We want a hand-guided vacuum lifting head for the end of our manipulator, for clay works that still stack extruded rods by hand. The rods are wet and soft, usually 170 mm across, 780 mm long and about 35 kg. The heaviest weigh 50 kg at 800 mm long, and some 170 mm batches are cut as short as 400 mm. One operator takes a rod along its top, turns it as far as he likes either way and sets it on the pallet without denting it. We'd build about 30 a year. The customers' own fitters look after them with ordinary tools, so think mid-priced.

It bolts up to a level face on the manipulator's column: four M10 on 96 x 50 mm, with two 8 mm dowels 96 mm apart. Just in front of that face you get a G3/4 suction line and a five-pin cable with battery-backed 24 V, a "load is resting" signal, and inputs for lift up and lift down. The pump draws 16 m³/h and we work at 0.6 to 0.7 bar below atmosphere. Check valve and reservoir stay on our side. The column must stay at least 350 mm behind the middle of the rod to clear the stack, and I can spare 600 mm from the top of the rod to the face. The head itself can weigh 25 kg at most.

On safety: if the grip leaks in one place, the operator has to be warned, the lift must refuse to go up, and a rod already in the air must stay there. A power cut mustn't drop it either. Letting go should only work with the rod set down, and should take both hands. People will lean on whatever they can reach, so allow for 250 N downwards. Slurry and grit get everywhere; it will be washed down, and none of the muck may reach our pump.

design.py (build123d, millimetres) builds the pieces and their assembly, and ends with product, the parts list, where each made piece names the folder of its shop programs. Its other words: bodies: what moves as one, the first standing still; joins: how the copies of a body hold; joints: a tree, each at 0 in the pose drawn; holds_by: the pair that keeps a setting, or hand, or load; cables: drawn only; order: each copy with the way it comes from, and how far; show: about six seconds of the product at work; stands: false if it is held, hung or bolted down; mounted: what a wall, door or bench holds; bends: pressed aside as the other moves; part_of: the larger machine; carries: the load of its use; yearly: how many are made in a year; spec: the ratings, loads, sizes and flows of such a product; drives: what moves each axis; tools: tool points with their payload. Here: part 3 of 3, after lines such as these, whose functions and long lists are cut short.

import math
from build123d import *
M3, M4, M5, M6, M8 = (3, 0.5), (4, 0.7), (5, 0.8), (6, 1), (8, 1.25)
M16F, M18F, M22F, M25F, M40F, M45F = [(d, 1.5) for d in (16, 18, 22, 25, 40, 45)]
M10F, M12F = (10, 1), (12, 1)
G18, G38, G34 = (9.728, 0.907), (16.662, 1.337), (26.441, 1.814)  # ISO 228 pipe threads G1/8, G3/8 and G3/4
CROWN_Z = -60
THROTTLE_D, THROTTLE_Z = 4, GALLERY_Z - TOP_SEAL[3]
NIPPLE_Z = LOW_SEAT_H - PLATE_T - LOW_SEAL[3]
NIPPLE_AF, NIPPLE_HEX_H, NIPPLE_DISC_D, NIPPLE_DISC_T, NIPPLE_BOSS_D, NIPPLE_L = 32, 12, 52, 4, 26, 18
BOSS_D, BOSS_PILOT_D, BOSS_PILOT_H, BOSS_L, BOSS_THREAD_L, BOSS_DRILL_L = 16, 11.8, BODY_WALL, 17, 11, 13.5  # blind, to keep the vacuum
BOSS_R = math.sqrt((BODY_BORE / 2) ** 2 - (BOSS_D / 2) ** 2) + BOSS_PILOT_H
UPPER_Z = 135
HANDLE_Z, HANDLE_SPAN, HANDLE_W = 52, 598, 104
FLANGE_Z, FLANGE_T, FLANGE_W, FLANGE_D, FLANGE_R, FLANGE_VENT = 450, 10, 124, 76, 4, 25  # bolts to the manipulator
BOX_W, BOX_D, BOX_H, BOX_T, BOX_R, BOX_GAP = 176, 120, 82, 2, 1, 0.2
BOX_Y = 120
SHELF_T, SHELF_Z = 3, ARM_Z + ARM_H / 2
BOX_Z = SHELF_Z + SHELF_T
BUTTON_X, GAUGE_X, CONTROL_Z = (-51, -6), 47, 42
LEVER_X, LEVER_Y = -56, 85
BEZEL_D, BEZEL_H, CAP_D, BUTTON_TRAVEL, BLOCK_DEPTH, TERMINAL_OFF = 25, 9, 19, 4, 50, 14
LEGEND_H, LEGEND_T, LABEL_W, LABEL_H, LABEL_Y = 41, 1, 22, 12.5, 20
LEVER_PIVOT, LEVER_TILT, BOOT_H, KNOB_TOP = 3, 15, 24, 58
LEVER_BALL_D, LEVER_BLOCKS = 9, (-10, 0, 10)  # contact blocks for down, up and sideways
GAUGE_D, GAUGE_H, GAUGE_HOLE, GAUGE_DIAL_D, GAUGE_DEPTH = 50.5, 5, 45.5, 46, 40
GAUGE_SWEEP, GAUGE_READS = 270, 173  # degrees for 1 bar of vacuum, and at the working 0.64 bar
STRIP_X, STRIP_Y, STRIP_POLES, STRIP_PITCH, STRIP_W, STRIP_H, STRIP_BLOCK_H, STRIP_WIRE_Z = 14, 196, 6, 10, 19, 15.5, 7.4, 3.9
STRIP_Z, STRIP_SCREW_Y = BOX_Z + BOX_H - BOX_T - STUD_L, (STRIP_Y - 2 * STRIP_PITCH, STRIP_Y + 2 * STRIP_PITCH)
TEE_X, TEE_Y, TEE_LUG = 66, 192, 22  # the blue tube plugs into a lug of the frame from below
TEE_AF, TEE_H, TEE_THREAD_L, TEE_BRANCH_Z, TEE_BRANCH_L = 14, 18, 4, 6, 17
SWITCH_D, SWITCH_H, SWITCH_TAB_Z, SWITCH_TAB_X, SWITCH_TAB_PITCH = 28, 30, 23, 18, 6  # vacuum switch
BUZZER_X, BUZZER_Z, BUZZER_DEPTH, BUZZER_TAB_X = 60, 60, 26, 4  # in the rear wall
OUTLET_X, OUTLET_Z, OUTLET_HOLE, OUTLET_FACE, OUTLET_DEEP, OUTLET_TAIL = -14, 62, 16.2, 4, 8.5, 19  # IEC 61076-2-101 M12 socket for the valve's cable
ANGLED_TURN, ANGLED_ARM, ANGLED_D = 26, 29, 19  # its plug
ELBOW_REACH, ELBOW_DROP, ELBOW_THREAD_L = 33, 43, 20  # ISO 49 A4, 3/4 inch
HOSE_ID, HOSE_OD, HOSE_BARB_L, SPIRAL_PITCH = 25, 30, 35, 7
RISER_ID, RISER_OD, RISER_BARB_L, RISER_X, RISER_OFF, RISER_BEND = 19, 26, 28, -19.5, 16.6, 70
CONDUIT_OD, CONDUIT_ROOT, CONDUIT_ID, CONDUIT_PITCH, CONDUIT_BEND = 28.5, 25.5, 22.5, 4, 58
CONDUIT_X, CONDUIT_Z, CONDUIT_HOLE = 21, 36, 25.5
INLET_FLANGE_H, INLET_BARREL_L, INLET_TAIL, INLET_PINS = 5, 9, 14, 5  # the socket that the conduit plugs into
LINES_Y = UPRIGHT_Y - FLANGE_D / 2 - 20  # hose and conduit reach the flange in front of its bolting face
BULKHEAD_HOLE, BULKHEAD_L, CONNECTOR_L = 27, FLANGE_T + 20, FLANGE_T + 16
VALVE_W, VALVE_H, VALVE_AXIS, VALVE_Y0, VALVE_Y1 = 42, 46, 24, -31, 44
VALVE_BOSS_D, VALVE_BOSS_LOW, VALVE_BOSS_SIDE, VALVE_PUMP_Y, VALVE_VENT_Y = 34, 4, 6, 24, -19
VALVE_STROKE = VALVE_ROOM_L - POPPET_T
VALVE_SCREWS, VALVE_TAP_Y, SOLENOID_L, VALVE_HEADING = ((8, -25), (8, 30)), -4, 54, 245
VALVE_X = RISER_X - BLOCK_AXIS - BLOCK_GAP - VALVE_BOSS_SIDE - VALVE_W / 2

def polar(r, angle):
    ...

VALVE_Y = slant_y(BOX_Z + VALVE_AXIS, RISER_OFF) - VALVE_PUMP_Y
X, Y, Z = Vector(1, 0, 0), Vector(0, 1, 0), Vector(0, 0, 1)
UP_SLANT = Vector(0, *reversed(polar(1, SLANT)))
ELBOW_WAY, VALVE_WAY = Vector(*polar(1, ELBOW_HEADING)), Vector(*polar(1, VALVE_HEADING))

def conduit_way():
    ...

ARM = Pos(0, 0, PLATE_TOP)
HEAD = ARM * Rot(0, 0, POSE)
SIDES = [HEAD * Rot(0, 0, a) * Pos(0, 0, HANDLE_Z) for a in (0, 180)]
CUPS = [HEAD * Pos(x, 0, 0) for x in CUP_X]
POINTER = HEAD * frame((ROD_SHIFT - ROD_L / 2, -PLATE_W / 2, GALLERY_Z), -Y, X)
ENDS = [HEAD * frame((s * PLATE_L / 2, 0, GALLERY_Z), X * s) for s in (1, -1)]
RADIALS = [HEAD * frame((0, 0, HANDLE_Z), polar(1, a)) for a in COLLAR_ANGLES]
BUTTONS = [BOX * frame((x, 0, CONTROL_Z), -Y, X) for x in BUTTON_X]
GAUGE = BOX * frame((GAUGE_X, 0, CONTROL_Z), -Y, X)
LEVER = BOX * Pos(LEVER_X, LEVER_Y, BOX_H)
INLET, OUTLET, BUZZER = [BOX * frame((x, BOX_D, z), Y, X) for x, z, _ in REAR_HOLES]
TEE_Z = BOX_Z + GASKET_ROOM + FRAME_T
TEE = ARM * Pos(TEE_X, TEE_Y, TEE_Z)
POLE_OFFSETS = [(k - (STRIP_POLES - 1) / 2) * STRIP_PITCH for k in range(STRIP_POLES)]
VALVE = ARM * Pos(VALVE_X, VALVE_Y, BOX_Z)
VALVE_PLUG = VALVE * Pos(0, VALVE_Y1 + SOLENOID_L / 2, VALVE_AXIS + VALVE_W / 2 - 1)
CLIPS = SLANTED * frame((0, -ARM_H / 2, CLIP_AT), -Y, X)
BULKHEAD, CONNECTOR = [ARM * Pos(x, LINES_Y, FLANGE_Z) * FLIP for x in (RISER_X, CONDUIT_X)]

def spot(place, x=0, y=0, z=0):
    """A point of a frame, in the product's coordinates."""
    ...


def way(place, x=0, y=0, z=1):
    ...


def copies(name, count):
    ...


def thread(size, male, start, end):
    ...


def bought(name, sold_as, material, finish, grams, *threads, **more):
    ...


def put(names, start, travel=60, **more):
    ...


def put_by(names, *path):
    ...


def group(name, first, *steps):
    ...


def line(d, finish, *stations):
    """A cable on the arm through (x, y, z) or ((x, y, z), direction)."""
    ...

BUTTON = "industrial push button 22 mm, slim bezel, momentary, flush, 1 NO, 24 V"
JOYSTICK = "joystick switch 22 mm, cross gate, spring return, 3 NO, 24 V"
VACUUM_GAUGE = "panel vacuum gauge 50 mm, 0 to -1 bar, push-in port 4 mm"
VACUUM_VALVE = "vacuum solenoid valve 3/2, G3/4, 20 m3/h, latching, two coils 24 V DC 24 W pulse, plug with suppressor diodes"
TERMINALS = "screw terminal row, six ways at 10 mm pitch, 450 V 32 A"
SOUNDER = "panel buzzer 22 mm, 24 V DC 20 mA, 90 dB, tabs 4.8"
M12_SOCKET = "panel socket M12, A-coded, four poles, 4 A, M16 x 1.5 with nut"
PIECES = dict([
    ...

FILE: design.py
    bought("Button nut", BUTTON, "pa66", "grey plastic", 3, thread(M22F, False, 0, 5)), bought("Button contacts", BUTTON, "pa66", "grey plastic", 19),
    bought("Lever base", JOYSTICK, "pa66", "black plastic", 20, thread(M22F, True, -BOX_T, -14)), bought("Lever stick", JOYSTICK, "pa66", "#0c0c0e plastic", 12),
    bought("Lever boot", JOYSTICK, "rubber", "black rubber", 3), bought("Lever nut", JOYSTICK, "pa66", "grey plastic", 3, thread(M22F, False, 0, 5)),
    bought("Lever contacts", JOYSTICK, "pa66", "grey plastic", 30),
    bought("Gauge case", VACUUM_GAUGE, "abs", "#d9dcda plastic", 65, thread(M45F, True, -1, -20)),
    bought("Gauge needle", VACUUM_GAUGE, "aluminium", "grey paint", 0.1), bought("Gauge nut", VACUUM_GAUGE, "pa66", "grey plastic", 4, thread(M45F, False, 0, 6)),
    bought("Terminal strip", TERMINALS, "pa6", "white plastic", 8), bought("Terminal", TERMINALS, "brass", "brass", 2.5),
    bought("Grommet", "open low-rim grommet, bore 8, hole 12, rim 15, groove 3", "rubber", "black rubber", 0.5),
    bought("Bulkhead tee", "push-in bulkhead tee M10 x 1, 4 mm tube, with G1/8 female port", "brass", "nickel", 24, thread(M10F, True, 0, -TEE_THREAD_L), thread(G18, False, TEE_H, TEE_H - 7.5)),
    bought("Vacuum switch", "diaphragm vacuum switch G1/8, changeover contact 24 V 2 A, set to -0.6 bar, tabs 4.8", "pa66", "black plastic", 55, thread(G18, True, 0, -6)),
    bought("Buzzer", SOUNDER, "pa66", "black plastic", 16, thread(M22F, True, 0, -14)), bought("Buzzer nut", SOUNDER, "pa66", "grey plastic", 3, thread(M22F, False, 0, 5)),
    bought("Valve socket", M12_SOCKET, "brass", "nickel", 21, thread(M16F, True, 0, 4 - OUTLET_TAIL), thread(M12F, False, OUTLET_FACE, OUTLET_FACE - OUTLET_DEEP)),
    bought("Valve socket nut", M12_SOCKET, "brass", "nickel", 2.8, thread(M16F, False, 0, 3)),
    bought("Valve lead plug", "angled cable plug M12, A-coded, four poles, 4 A", "pa66", "black plastic", 23, thread(M12F, True, 0, OUTLET_DEEP)),
    bought("Supply socket", "circular panel connector 5 pins 24 V 5 A, keyed, M25 x 1.5", "pa6", "black plastic", 18, thread(M25F, True, 0, 4 - INLET_TAIL), thread(M25F, True, INLET_FLANGE_H, INLET_FLANGE_H + INLET_BARREL_L)),
    bought("Conduit fitting", "circular cable plug 5 pins 24 V 5 A, keyed, coupling nut M25 x 1.5, for conduit size 23, with strain relief", "pa6", "black plastic", 22, thread(M25F, False, 0, INLET_BARREL_L + 1)),
    bought("Conduit connector", "circular connector 5 pins 24 V 5 A, M25 x 1.5, for conduit size 23", "pa6", "black plastic", 30, thread(M25F, True, 0, -CONNECTOR_L)),
    bought("Conduit nut", "hex lock nut M25x1.5, 30 across flats, 3.5 high", "brass", "nickel", 8, thread(M25F, False, 0, 3.5)),
    bought("Conduit", "flexible corrugated conduit size 23, polyamide", "pa6", "#16171a plastic", 29, flexible=True, tube=CONDUIT_OD),
    bought("Elbow", "galvanised malleable elbow ISO 49 A4, 3/4 inch, male and female", "cast iron", "zinc steel", 150, thread(G34, True, ELBOW_THREAD_L - ELBOW_DROP, -ELBOW_DROP), thread(G34, False, (ELBOW_REACH, 0, 0), (ELBOW_REACH - 15, 0, 0))),
    bought("Hose tail", "brass hose tail G3/4 x 25", "brass", "brass", 145, thread(G34, True, 0, -15)),
    bought("Cup port tail", "elbow hose barb fitting R3/4, hose 25 mm, aluminium", "aluminium", "aluminium", 72, thread(G34, True, 0, -15)),
    bought("Pump port tail", "elbow hose barb fitting R3/4, hose 19 mm, aluminium", "aluminium", "aluminium", 68, thread(G34, True, 0, -15)),
    bought("Bulkhead tail", "bulkhead hose barb fitting G3/4, hose 19 mm, straight, brass", "brass", "brass", 145, thread(G34, True, 0, -BULKHEAD_L)),
    bought("Bulkhead nut", "hex lock nut G3/4, 32 across flats, 5.5 high", "brass", "brass", 16, thread(G34, False, 0, 5.5)),
    bought("Suction hose", "vacuum hose 25 x 30, clear soft PVC with wire spiral", "TPE", "#d5d6dc plastic", 108, flexible=True, tube=HOSE_OD),
    bought("Riser hose", "vacuum hose 19 x 26, clear soft PVC, braided, with wire spiral, for -0.9 bar", "TPE", "#e4e4e0 plastic", 70, flexible=True, tube=RISER_OD),  # the spiral lies within its smooth wall
    bought("Hose clamp", "worm-drive hose clamp DIN 3017, 20 to 32 mm, 12 wide", "stainless steel 304", "stainless steel", 20),
    bought("Riser clamp", "worm-drive hose clamp DIN 3017, 16 to 27 mm, 12 wide", "stainless steel 304", "stainless steel", 19),
    bought("Valve body", VACUUM_VALVE, "aluminium", "aluminium", 290, thread(G34, False, -VALVE_BOSS_LOW, 14 - VALVE_BOSS_LOW),
           thread(G34, False, (VALVE_W / 2 + VALVE_BOSS_SIDE, VALVE_PUMP_Y, VALVE_AXIS), (VALVE_W / 2 + VALVE_BOSS_SIDE - 14, VALVE_PUMP_Y, VALVE_AXIS)),
           thread(G38, False, (0, VALVE_VENT_Y, VALVE_H), (0, VALVE_VENT_Y, VALVE_H - 9)), thread(M5, False, (VALVE_W / 2, VALVE_TAP_Y, VALVE_AXIS), (VALVE_W / 2 - 5, VALVE_TAP_Y, VALVE_AXIS)),
           *[thread(M5, False, (x, y, 0), (x, y, 10)) for x, y in VALVE_SCREWS]),
    bought("Valve poppet", VACUUM_VALVE, "stainless steel 430", "steel", 55), bought("Valve solenoid", VACUUM_VALVE, "pbt", "black plastic", 280), bought("Valve plug", VACUUM_VALVE, "pa6", "grey plastic", 22),
    bought("Vent filter", "flat sintered vent filter G3/8", "brass", "brass", 20, thread(G38, True, 0, -8)),
    bought("Push-in fitting", "push-in fitting M5, 4 mm tube, straight", "brass", "nickel", 5, thread(M5, True, 0, -4)),
    bought("Conduit clip", "P-clip 28 mm, band 12 wide, rubber-lined steel, M5", "zinc steel", "zinc steel", 9, flexible=True),
    bought("Conduit clip liner", "P-clip 28 mm, band 12 wide, rubber-lined steel, M5", "rubber", "black rubber", 3),
    bought("Hose clip", "P-clip 26 mm, band 12 wide, rubber-lined steel, M5", "zinc steel", "zinc steel", 8, flexible=True),
    bought("Hose clip liner", "P-clip 26 mm, band 12 wide, rubber-lined steel, M5", "rubber", "#b9b9a8 rubber", 3),
    bought("Clay rod", "extruded clay rod 170 x 780", "clay", "#8f8685 rubber", 34500, prop=True),
])

SWIVELLING = [name for piece, count in {
    "Cup plate": 1, "Cup stem": 4, "Stem seal ring": 4, "Stem seal lip": 4, "Cup nipple": 4, "Nipple seal ring": 4, "Nipple seal lip": 4, "Cup pad": 4, "Strainer": 4,
    "Gallery plug": 2, "Plug seal ring": 2, "Plug seal lip": 2, "Body O-ring": 1, "Dowel": 1, "Base screw": 4, "Body tube": 1, "Base disc": 1, "Collar boss": 6,
    "Bearing housing": 1, "Shaft seal": 1, "Bearing outer ring": 2, "Outer spacer": 1, "Bearing retainer": 1, "Retainer screw": 6, "Collar half": 2,
    "Handle leg left": 2, "Handle leg right": 2, "Handle loop": 2, "Collar washer": 6, "Collar screw": 6,
    "Pointer": 1, "Pointer washer": 2, "Pointer screw": 2}.items() for name in copies(piece, count)]

# Welds are MAG fillets and butts; the body's are TIG welded gas-tight, the hood's TIG, and the studs by capacitor discharge.
# The mitres are welded through to their division plates. The loops are silver brazed into the legs by torch.
# All screws and the cup stems (20 N m) take medium threadlocker, except the pointer's two screws, which are reset for each batch; the locknut locks itself.
JOINS = [
    *[["Body tube-1", name, "weld"] for name in ("Base disc-1", "Bearing housing-1", *copies("Collar boss", 6))],
    *[[f"Collar half-{k}", f"Handle leg {side}-{k}", "weld"] for k in (1, 2) for side in ("left", "right")],
    *[[f"{a}-1", f"{b}-1", "weld"] for a, b in (("Lid", "Lid rib left"), ("Lid", "Lid rib right"), ("Lid", "End plate"), ("Lid rib left", "End plate"), ("Lid rib right", "End plate"),
                                                ("End plate", "Arm boom"), ("Arm upright", "Carrier flange"), ("Arm boom", "Shelf"), ("Arm slant", "Shelf"), ("Box hood", "Box frame"))],
    *[[f"Division plate-{k}", f"Arm {tube}-1", "weld"] for k, tube in ((1, "boom"), (1, "slant"), (2, "slant"), (2, "upright"))],
    *[[name, "Box hood-1", "weld"] for name in copies("Strip stud", 2)],
    ["Clip nut-1", "Arm slant-1", "crimp"],  # its neck folds behind the wall, and is drawn before it is set
    *[[f"Strainer-{k}", f"Cup nipple-{k}", "press"] for k in (1, 2, 3, 4)],
    *[[f"Handle loop-{k}", f"Handle leg {side}-{k}", "solder"] for k in (1, 2) for side in ("left", "right")],
    *[[f"Bearing inner ring-{k}", "Swivel stem-1", "press"] for k in (1, 2)],
    ["Shaft seal-1", "Bearing housing-1", "press"], ["Grommet-1", "Shelf-1", "snap"],
    *[[f"Hose clamp-{k}", "Suction hose-1", "clamp"] for k in (1, 2)], *[[f"Riser clamp-{k}", "Riser hose-1", "clamp"] for k in (1, 2)],
    ["Suction hose-1", "Hose tail-1", "press"], ["Suction hose-1", "Cup port tail-1", "press"], ["Riser hose-1", "Pump port tail-1", "press"], ["Riser hose-1", "Bulkhead tail-1", "press"],
    ["Conduit-1", "Conduit fitting-1", "press"], ["Conduit-1", "Conduit connector-1", "press"],  # claws in the fittings catch its ribs
]

ORDER = [
    group("body", "Body tube-1", put("Base disc-1", -Z), put("Bearing housing-1", Z, 110),
          *[put_by(f"Collar boss-{k + 1}", way(at, z=BOSS_L / 2 - BOSS_R), -Z * 80) for k, at in enumerate(RADIALS)], put("Shaft seal-1", Z, 100)),
    *[group(f"cup {k}", [f"Cup nipple-{k}", f"Cup pad-{k}"], put(f"Strainer-{k}", -Z, 30)) for k in (1, 2, 3, 4)],
    group("spindle", "Swivel stem-1", put("Bearing retainer-1", -Z, 100), put(["Bearing inner ring-1", "Bearing outer ring-1"], -Z, 90), put(["Inner spacer-1", "Outer spacer-1"], -Z, 80),
          put(["Bearing inner ring-2", "Bearing outer ring-2"], -Z), put("Locknut-1", -Z, 40)),
    group("swivel", "@body", put("@spindle", Z, 110), put(copies("Retainer screw", 6), Z), put("Suction filter-1", -Z, 100)),
    # Each leg is slid onto its shank of the loop before it is welded to the collar, so that the loop sets their spacing.
    *[group(f"handle {k}", f"Handle loop-{k}", *[put(name, way(at, -1, 0, 0)) for name in (f"Handle leg left-{k}", f"Handle leg right-{k}", f"Collar half-{k}")]) for k, at in zip((1, 2), SIDES)],
    group("arm", "Arm boom-1", put("End plate-1", -Y), put("Lid-1", -Y), put(["Lid rib left-1", "Lid rib right-1"], -Z), put("Division plate-1", Y), put("Arm slant-1", UP_SLANT),
          put("Division plate-2", Z), put("Arm upright-1", Z), put("Carrier flange-1", Z), put("Shelf-1", Z), put("Clip nut-1", way(CLIPS), 20)),
    group("riser", "Riser hose-1", put("Riser clamp-1", -UP_SLANT, 30)),
    # Both elbow tails are screwed into the valve on the bench, where they can swing round; the push-in fitting stands in the pump port tail's circle, and follows it.
    group("valve", ["Valve body-1", "Valve poppet-1", "Valve solenoid-1", "Valve plug-1"], put("Vent filter-1", Z), put("Cup port tail-1", -Z), put("Pump port tail-1", X),
          put("Push-in fitting-1", X), put("@riser", UP_SLANT, 40)),
    # The supply lead gets its end fittings on the bench.
    group("lead", "Conduit-1", put("Conduit fitting-1", -Y, 30), put("Conduit connector-1", Z, 30)),
    # The box is wired upside down on the bench; its two cables and its tube plug in from outside.
    group("box", "Box hood-1", put(copies("Strip stud", 2), -Z, 90), put("Box frame-1", -Z),
          put("Supply socket-1", Y), put_by("Conduit nut-1", -Y * 28, -Z * 80), put("Valve socket-1", Y), put_by("Valve socket nut-1", -Y * 32, -Z * 90),
          put("Buzzer-1", Y), put_by("Buzzer nut-1", -Y * 30, -X * 30, -Z * 90),
          put(["Gauge case-1", "Gauge needle-1"], -Y), put_by("Gauge nut-1", Y * 48, -Z * 90),
          put_by("Bulkhead tee-1", Z * 10, -X * 40, -Z * 60), put_by("Vacuum switch-1", Z * 10, -X * 40, -Z * 90),
          *[step for k in (1, 2) for step in (put([f"Legend holder-{k}", f"Legend label-{k}"], -Y, 20), put([f"Button barrel-{k}", f"Button cap-{k}"], -Y, 40),
                                              put_by(f"Button nut-{k}", Y * 30, -Z * 80), put_by(f"Button contacts-{k}", Y * 12, -Z * 80))],
          put(["Lever base-1", "Lever stick-1", "Lever boot-1"], Z, 40), put("Lever nut-1", -Z, 100), put("Lever contacts-1", -Z, 100),
          put(["Terminal strip-1", *copies("Terminal", STRIP_POLES)], -Z, 90), put(copies("Strip screw", 2), -Z, 90), put("Box gasket-1", -Z, 20)),
    {"put": ["Cup plate-1"]},
    *[step for k, at in enumerate(ENDS, 1) for step in (put([f"Plug seal ring-{k}", f"Plug seal lip-{k}"], way(at), 20), put(f"Gallery plug-{k}", way(at), 20))],
    put(["Body O-ring-1", "Dowel-1"], Z, 30), put("@swivel", Z), put(copies("Base screw", 4), -Z),
    *[step for k in (1, 2, 3, 4) for step in (put([f"Stem seal ring-{k}", f"Stem seal lip-{k}"], Z, 20), put([f"Nipple seal ring-{k}", f"Nipple seal lip-{k}"], -Z, 20),
                                              put(f"@cup {k}", -Z, 30), put(f"Cup stem-{k}", Z))],
    put("Pointer-1", way(POINTER), 30), put(copies("Pointer washer", 2), way(POINTER), 15), put(copies("Pointer screw", 2), way(POINTER), 30),
    put("Band-1", Z), put(copies("Band screw", 6), Z),
    *[put(f"@handle {k}", way(at, 1, 0, 0), 100) for k, at in zip((1, 2), SIDES)],
    *[step for k, at in enumerate(RADIALS, 1) for step in (put(f"Collar washer-{k}", way(at), 15), put(f"Collar screw-{k}", way(at), 20))],
    put("@arm", Z), put(copies("Lid washer", 6), Z, 20), put(copies("Lid screw", 6), Z),
    put("Elbow-1", Z), put(["Tail seal ring-1", "Tail seal lip-1"], ELBOW_WAY, 20), put("Hose tail-1", ELBOW_WAY, 30),
    put("@valve", -X, 100), put(copies("Valve screw", 2), -Z, 20),
    # The riser's free end is bent forward to take its clamp and tail, and swings back with them into the flange's slot.
    put_by(["Riser clamp-2", "Bulkhead tail-1"], -Y * 60, Z * 60), put("Bulkhead nut-1", Z, 30), put_by("@lead", -Y * 60, Z * 260), put("Conduit nut-2", Z, 30),
    put("Grommet-1", Z, 20), put_by("@box", -Y * 15, Z * 100), put(copies("Box screw", 4), -Z, 20), put("Valve lead plug-1", Y, 20),
    # The clips are opened, laid round the lines and screwed down last.
    *[{"put": [f"{name}-1", f"{name} liner-1"], "in_place": "opened"} for name in ("Conduit clip", "Hose clip")], put("Clip screw-1", way(CLIPS), 40),
    put("Hose clamp-1", ELBOW_WAY, 40), put("Hose clamp-2", VALVE_WAY, 40),
    {"put": ["Suction hose-1"], "in_place": "threaded"},  # it is bent by hand, and pushed through its open clamps onto the tails
    put("Clay rod-1", -Z, 30),
]

# Electrics. One rail: 24 V DC, 2 A, fused and battery-backed in the manipulator's cabinet. The stop button there cuts the lift's drive and leaves
# this rail on, so that the warning still sounds. Without power the valve keeps its place, and the carrier's check valve and reservoir keep the vacuum.
#   Five-core cable, 0.75 mm2, from the connector through the conduit, its plug and the supply socket to the terminals: +24 V, up, down, 0 V, "resting".
#   "Resting" comes from the changeover relay of the lift's load sensor: +24 V while the lift bears the empty head or the rod is set down, 0 V while a rod hangs.
#   Vacuum switch, on the cup side of the valve: it joins "ready" to +24 V beyond -0.6 bar, which takes every cup sealed or shut, and else to "resting".
#   Buzzer: between +24 V and "ready", 20 mA. It sounds while a rod hangs on too little vacuum.
#   Lift lever: "ready" to "up", and +24 V to "down", which are inputs of the cabinet's lift control, 20 mA each.
#     So the empty head rises, and a badly gripped rod does not, but can always be lowered.
#   Grip button: +24 V to the valve's grip coil, 1 A while it is pressed.
#   Release: "resting" through the lever's sideways contact and the release button to the release coil, 1 A. It takes a rod that is set down
#   Three-core cable, 0.5 mm2, from the valve socket and its plug to the valve's plug: grip, release, 0 V.
PLUS, RAISE, LOWER, MINUS, RESTING, READY = [STRIP_Y + offset for offset in POLE_OFFSETS]
DOWN_BLOCK, UP_BLOCK, SIDE_BLOCK = LEVER_BLOCKS
GOOD, LOW, COMMON = -1, 0, 1
WIRE_Z, CONTACTS_Y, LEVER_FOOT = STRIP_Z - STRIP_WIRE_Z, BOX_Y + BLOCK_DEPTH - LEGEND_T, BOX_Z + BOX_H - BLOCK_DEPTH


def on_arm(place, x=0, y=0, z=0):
    return spot(ARM.inverse() * place, x, y, z)


def terminal_left(pole):
    return (STRIP_X - 5, pole, WIRE_Z), X


def terminal_right(pole):
    return (STRIP_X + 5, pole, WIRE_Z), -X


def button_screw(button, side):
    return (BUTTON_X[button], CONTACTS_Y, BOX_Z + CONTROL_Z + side * TERMINAL_OFF), -Y


def lever_screw(block, side):
    return (LEVER_X + side * TERMINAL_OFF, BOX_Y + LEVER_Y + block, LEVER_FOOT), Z


def switch_tab(tab):
    return on_arm(TEE, -SWITCH_TAB_X, tab * SWITCH_TAB_PITCH, TEE_H + SWITCH_TAB_Z), X


def buzzer_tab(side):
    return on_arm(BUZZER, side * BUZZER_TAB_X, 0, -BUZZER_DEPTH), Y


def supply_pin(pin):
    return on_arm(INLET, *polar(4.5, pin * 360 / INLET_PINS), -INLET_TAIL), Y


def valve_pin(across, down):
    return on_arm(OUTLET, 1.95 * across, 1.95 * down, -OUTLET_TAIL), Y


def wire(colour, start, *stations):
    """A single core; both its ends are given with the way into their terminal."""
    return line(2, f"{colour} plastic", (start[0], -start[1]), *stations)


def supply_core(colour, pin, pole, *stations):
    return wire(colour, supply_pin(pin), *stations, (38, pole, 265), (32, pole, WIRE_Z - 1), terminal_right(pole))


CONDUIT_WAY, GAUGE_TAP_Y = conduit_way(), VALVE_Y + VALVE_TAP_Y
CABLES = [
    line(7, "grey plastic", (on_arm(INLET, z=INLET_FLANGE_H + INLET_BARREL_L + 4), Y), *[(tuple(CONDUIT_WAY @ (k / 10)), CONDUIT_WAY % (k / 10)) for k in range(1, 11)],
         ((CONDUIT_X, LINES_Y, FLANGE_Z + FLANGE_T), Z)),
    supply_core("red", 2, PLUS, (20, 196, 246), (29, 176, 256)), supply_core("grey", 1, RAISE, (25, 202, 246), (32, 185, 255)), supply_core("white", 3, LOWER, (21, 208, 250), (31, 194, 256)),
    supply_core("blue", 4, MINUS, (25, 212, 251), (33, 203, 257)), supply_core("violet", 0, RESTING, (28, 218, 247), (35, 212, 255)),
    wire("red", terminal_left(PLUS), (-14, 174, 276), (-40, 184, 274), (-50, 179, 267), button_screw(0, 1)),
    wire("red", button_screw(0, 1), (-55, 178, 261), (-64, 181, 241), (-69, 187, 229), lever_screw(DOWN_BLOCK, -1)),
    wire("white", lever_screw(DOWN_BLOCK, 1), (-37, 194, 229), (-26, 192, 236), (-19, 191, 260), (-7, 191, 274), terminal_left(LOWER)),
    wire("orange", terminal_left(READY), (0, 220, 272), (-3, 216, 256), (-20, 211, 224), (-58, 206, 221), (-69, 205, 230), lever_screw(UP_BLOCK, -1)),
    wire("grey", lever_screw(UP_BLOCK, 1), (-37, 202, 229), (-24, 190, 232), (-15, 183, 258), (-5, 181, 274), terminal_left(RAISE)),
    wire("violet", terminal_left(RESTING), (0, 211, 272), (-4, 212, 258), (-24, 217, 228), (-58, 216, 225), (-69, 215, 232), lever_screw(SIDE_BLOCK, -1)),
    wire("yellow", lever_screw(SIDE_BLOCK, 1), (-38, 213, 232), (-24, 204, 229), (-9, 186, 235), button_screw(1, -1)),
    wire("black", button_screw(1, 1), (-7, 184, 265), (-11, 204, 268), valve_pin(1, 1)),
    wire("brown", button_screw(0, -1), (-46, 178, 239), (-31, 186, 251), (-19, 204, 266), valve_pin(-1, 1)),
    wire("blue", terminal_left(MINUS), (-3, 201, 275), (-11, 209, 274), valve_pin(1, -1)),
    wire("red", terminal_right(PLUS), (32, 171, 276), (41, 174, 270), (39, 181, 260), switch_tab(GOOD)),
    wire("violet", terminal_right(RESTING), (32, 210, 276), (39, 203, 270), (39, 194, 260), switch_tab(LOW)),
    wire("orange", terminal_right(READY), (34, 220, 274), (42, 212, 267), (41, 201, 259), switch_tab(COMMON)),
    wire("red", terminal_right(PLUS), (38, 173, 278), (58, 188, 276), (64, 204, 270), buzzer_tab(1)),
    wire("orange", terminal_right(READY), (32, 219, 278), (40, 207, 279), (49, 202, 274), (55, 206, 270), buzzer_tab(-1)),
    line(5.5, "black rubber", *[(on_arm(OUTLET, x - ANGLED_ARM, 0, OUTLET_FACE - OUTLET_DEEP + ANGLED_TURN), -X) for x in (10, -1)], ((VALVE_X, 284, 271), Y), ((VALVE_X, 322, 268), Y), *[(on_arm(VALVE_PLUG, 0, y, 12), Y) for y in (-28, -2)]),
    # The blue tube takes the vacuum from the cup side of the valve to the tee, which carries the vacuum switch and feeds the gauge.
    line(4, "#3b9fe0 plastic", *[((TEE_X, TEE_Y, z), -Z) for z in (TEE_Z + 3, SHELF_Z - 4)],
         (74, 193, 172), (74, 208, 148), (61, 230, 137), (51, 260, 136), (43, 288, 147), (39, 306, 174), *[(x, GAUGE_TAP_Y, z) for x, z in ((39, 200), (33, 213), (19, 218), (0, 226))],
         *[((VALVE_X + VALVE_W / 2 + x, GAUGE_TAP_Y, BOX_Z + VALVE_AXIS), -X) for x in (19, 3)]),
    line(4, "#3b9fe0 plastic", *[(on_arm(TEE, x - TEE_BRANCH_L, 0, TEE_BRANCH_Z), -X) for x in (11, -1)], (34, 193, 228), (33, 192, 242), (43, 179, 250),
         *[((GAUGE_X, BOX_Y + GAUGE_DEPTH + y, BOX_Z + CONTROL_Z), -Y) for y in (2, -11)]),
]


def suction(mouth, bore):
    """The way of the air to the carrier's pump, which draws 16 m3/h."""
    return {"of": "air", "bar": -0.65, "in": mouth, "out": spot(BULKHEAD, z=4 - BULKHEAD_L), "open": {"valve": 0}, "shut": {"valve": VALVE_STROKE}, "bore": bore}


product = {
    "name": "Vacuum lifting head for clay rods",
    "yearly": 30,
    "part_of": "manipulator of a clay rod palletiser",
    "stands": False,
    "mounted": ["Carrier flange-1"],
    "pieces": PIECES,
    "bodies": {"arm": ["Carrier flange-1"], "head": [*SWIVELLING, "Clay rod-1"], "grip cap": ["Button cap-1"], "release cap": ["Button cap-2"],
               "stick": ["Lever stick-1"], "needle": ["Gauge needle-1"], "poppet": ["Valve poppet-1"]},
    "joins": JOINS,
    "joints": [
        {"name": "swivel", "type": "hinge", "on": "arm", "moves": "head", "at": spot(ARM, z=UPPER_Z), "axis": list(Z), "holds_by": "hand"},
        # Buttons and lever come back by their own springs.
        {"name": "grip button", "type": "slide", "on": "arm", "moves": "grip cap", "at": spot(BUTTONS[0], z=BEZEL_H), "axis": list(Y), "range": [0, BUTTON_TRAVEL], "holds_by": "hand"},
        {"name": "release button", "type": "slide", "on": "arm", "moves": "release cap", "at": spot(BUTTONS[1], z=BEZEL_H), "axis": list(Y), "range": [0, BUTTON_TRAVEL], "holds_by": "hand"},
        {"name": "lift lever", "type": "ball", "on": "arm", "moves": "stick", "at": spot(LEVER, z=LEVER_PIVOT), "axis": list(Z), "range": [-LEVER_TILT, LEVER_TILT], "holds_by": "hand"},
        {"name": "gauge", "type": "hinge", "on": "arm", "moves": "needle", "at": spot(GAUGE), "axis": list(Y), "range": [-GAUGE_READS, GAUGE_SWEEP - GAUGE_READS], "holds_by": "load"},
        {"name": "valve", "type": "slide", "on": "arm", "moves": "poppet", "at": spot(VALVE, z=VALVE_AXIS), "axis": list(Y), "range": [0, VALVE_STROKE]},
    ],
    "drives": [{"joint": "valve", "by": ["Valve solenoid-1", "Valve poppet-1"], "rated": 40, "peak": 60, "speed": 300}],
    "tools": [{"on": "Cup plate-1", "at": spot(ARM, z=CROWN_Z), "payload_kg": 50}],
    "bends": [["Lever boot-1", "Lever stick-1"]],
    "cables": CABLES,
    "order": ORDER,
    "show": [
        {"move": {"lift lever.tilt": -LEVER_TILT}, "seconds": 0.4},
        {"move": {"lift lever.tilt": 0, "swivel": 180}, "seconds": 2},
        {"move": {"lift lever.tilt": LEVER_TILT}, "seconds": 0.3},
        {"move": {"lift lever.tilt": 0}, "seconds": 0.3},
        {"move": {"lift lever.lean": LEVER_TILT, "release button": BUTTON_TRAVEL}, "seconds": 0.4},
        {"move": {"valve": VALVE_STROKE, "gauge": -GAUGE_READS}, "seconds": 0.5},
        {"move": {"lift lever.lean": 0, "release button": 0, "grip button": BUTTON_TRAVEL}, "seconds": 0.4},
        {"move": {"valve": 0, "gauge": 0}, "seconds": 0.5},
        {"move": {"grip button": 0, "swivel": 360}, "seconds": 2},
    ],
    "carries": [{"on": copies("Cup pad", 4), "newtons": 500}],
    "spec": {
        "grams": 22500,  # an estimate: 17 kg for the head, and 5.5 kg for the piece of the arm with its valve and lines
        "volts": 24,
        "mates": [["Bulkhead tail-1", "G3/4"]],
        "loads": [*[{"on": name, "newtons": 250, "way": list(-Z)} for name in ("Handle loop-1", "Pointer-1", "Box hood-1", "Valve solenoid-1")], {"in": "Body tube-1", "bar": -0.7}],
        "flows": [*[suction(spot(at, z=NIPPLE_Z - NIPPLE_L - 2), THROTTLE_D) for at in CUPS], suction(spot(HEAD, z=HANDLE_Z), 15)],
    },
}
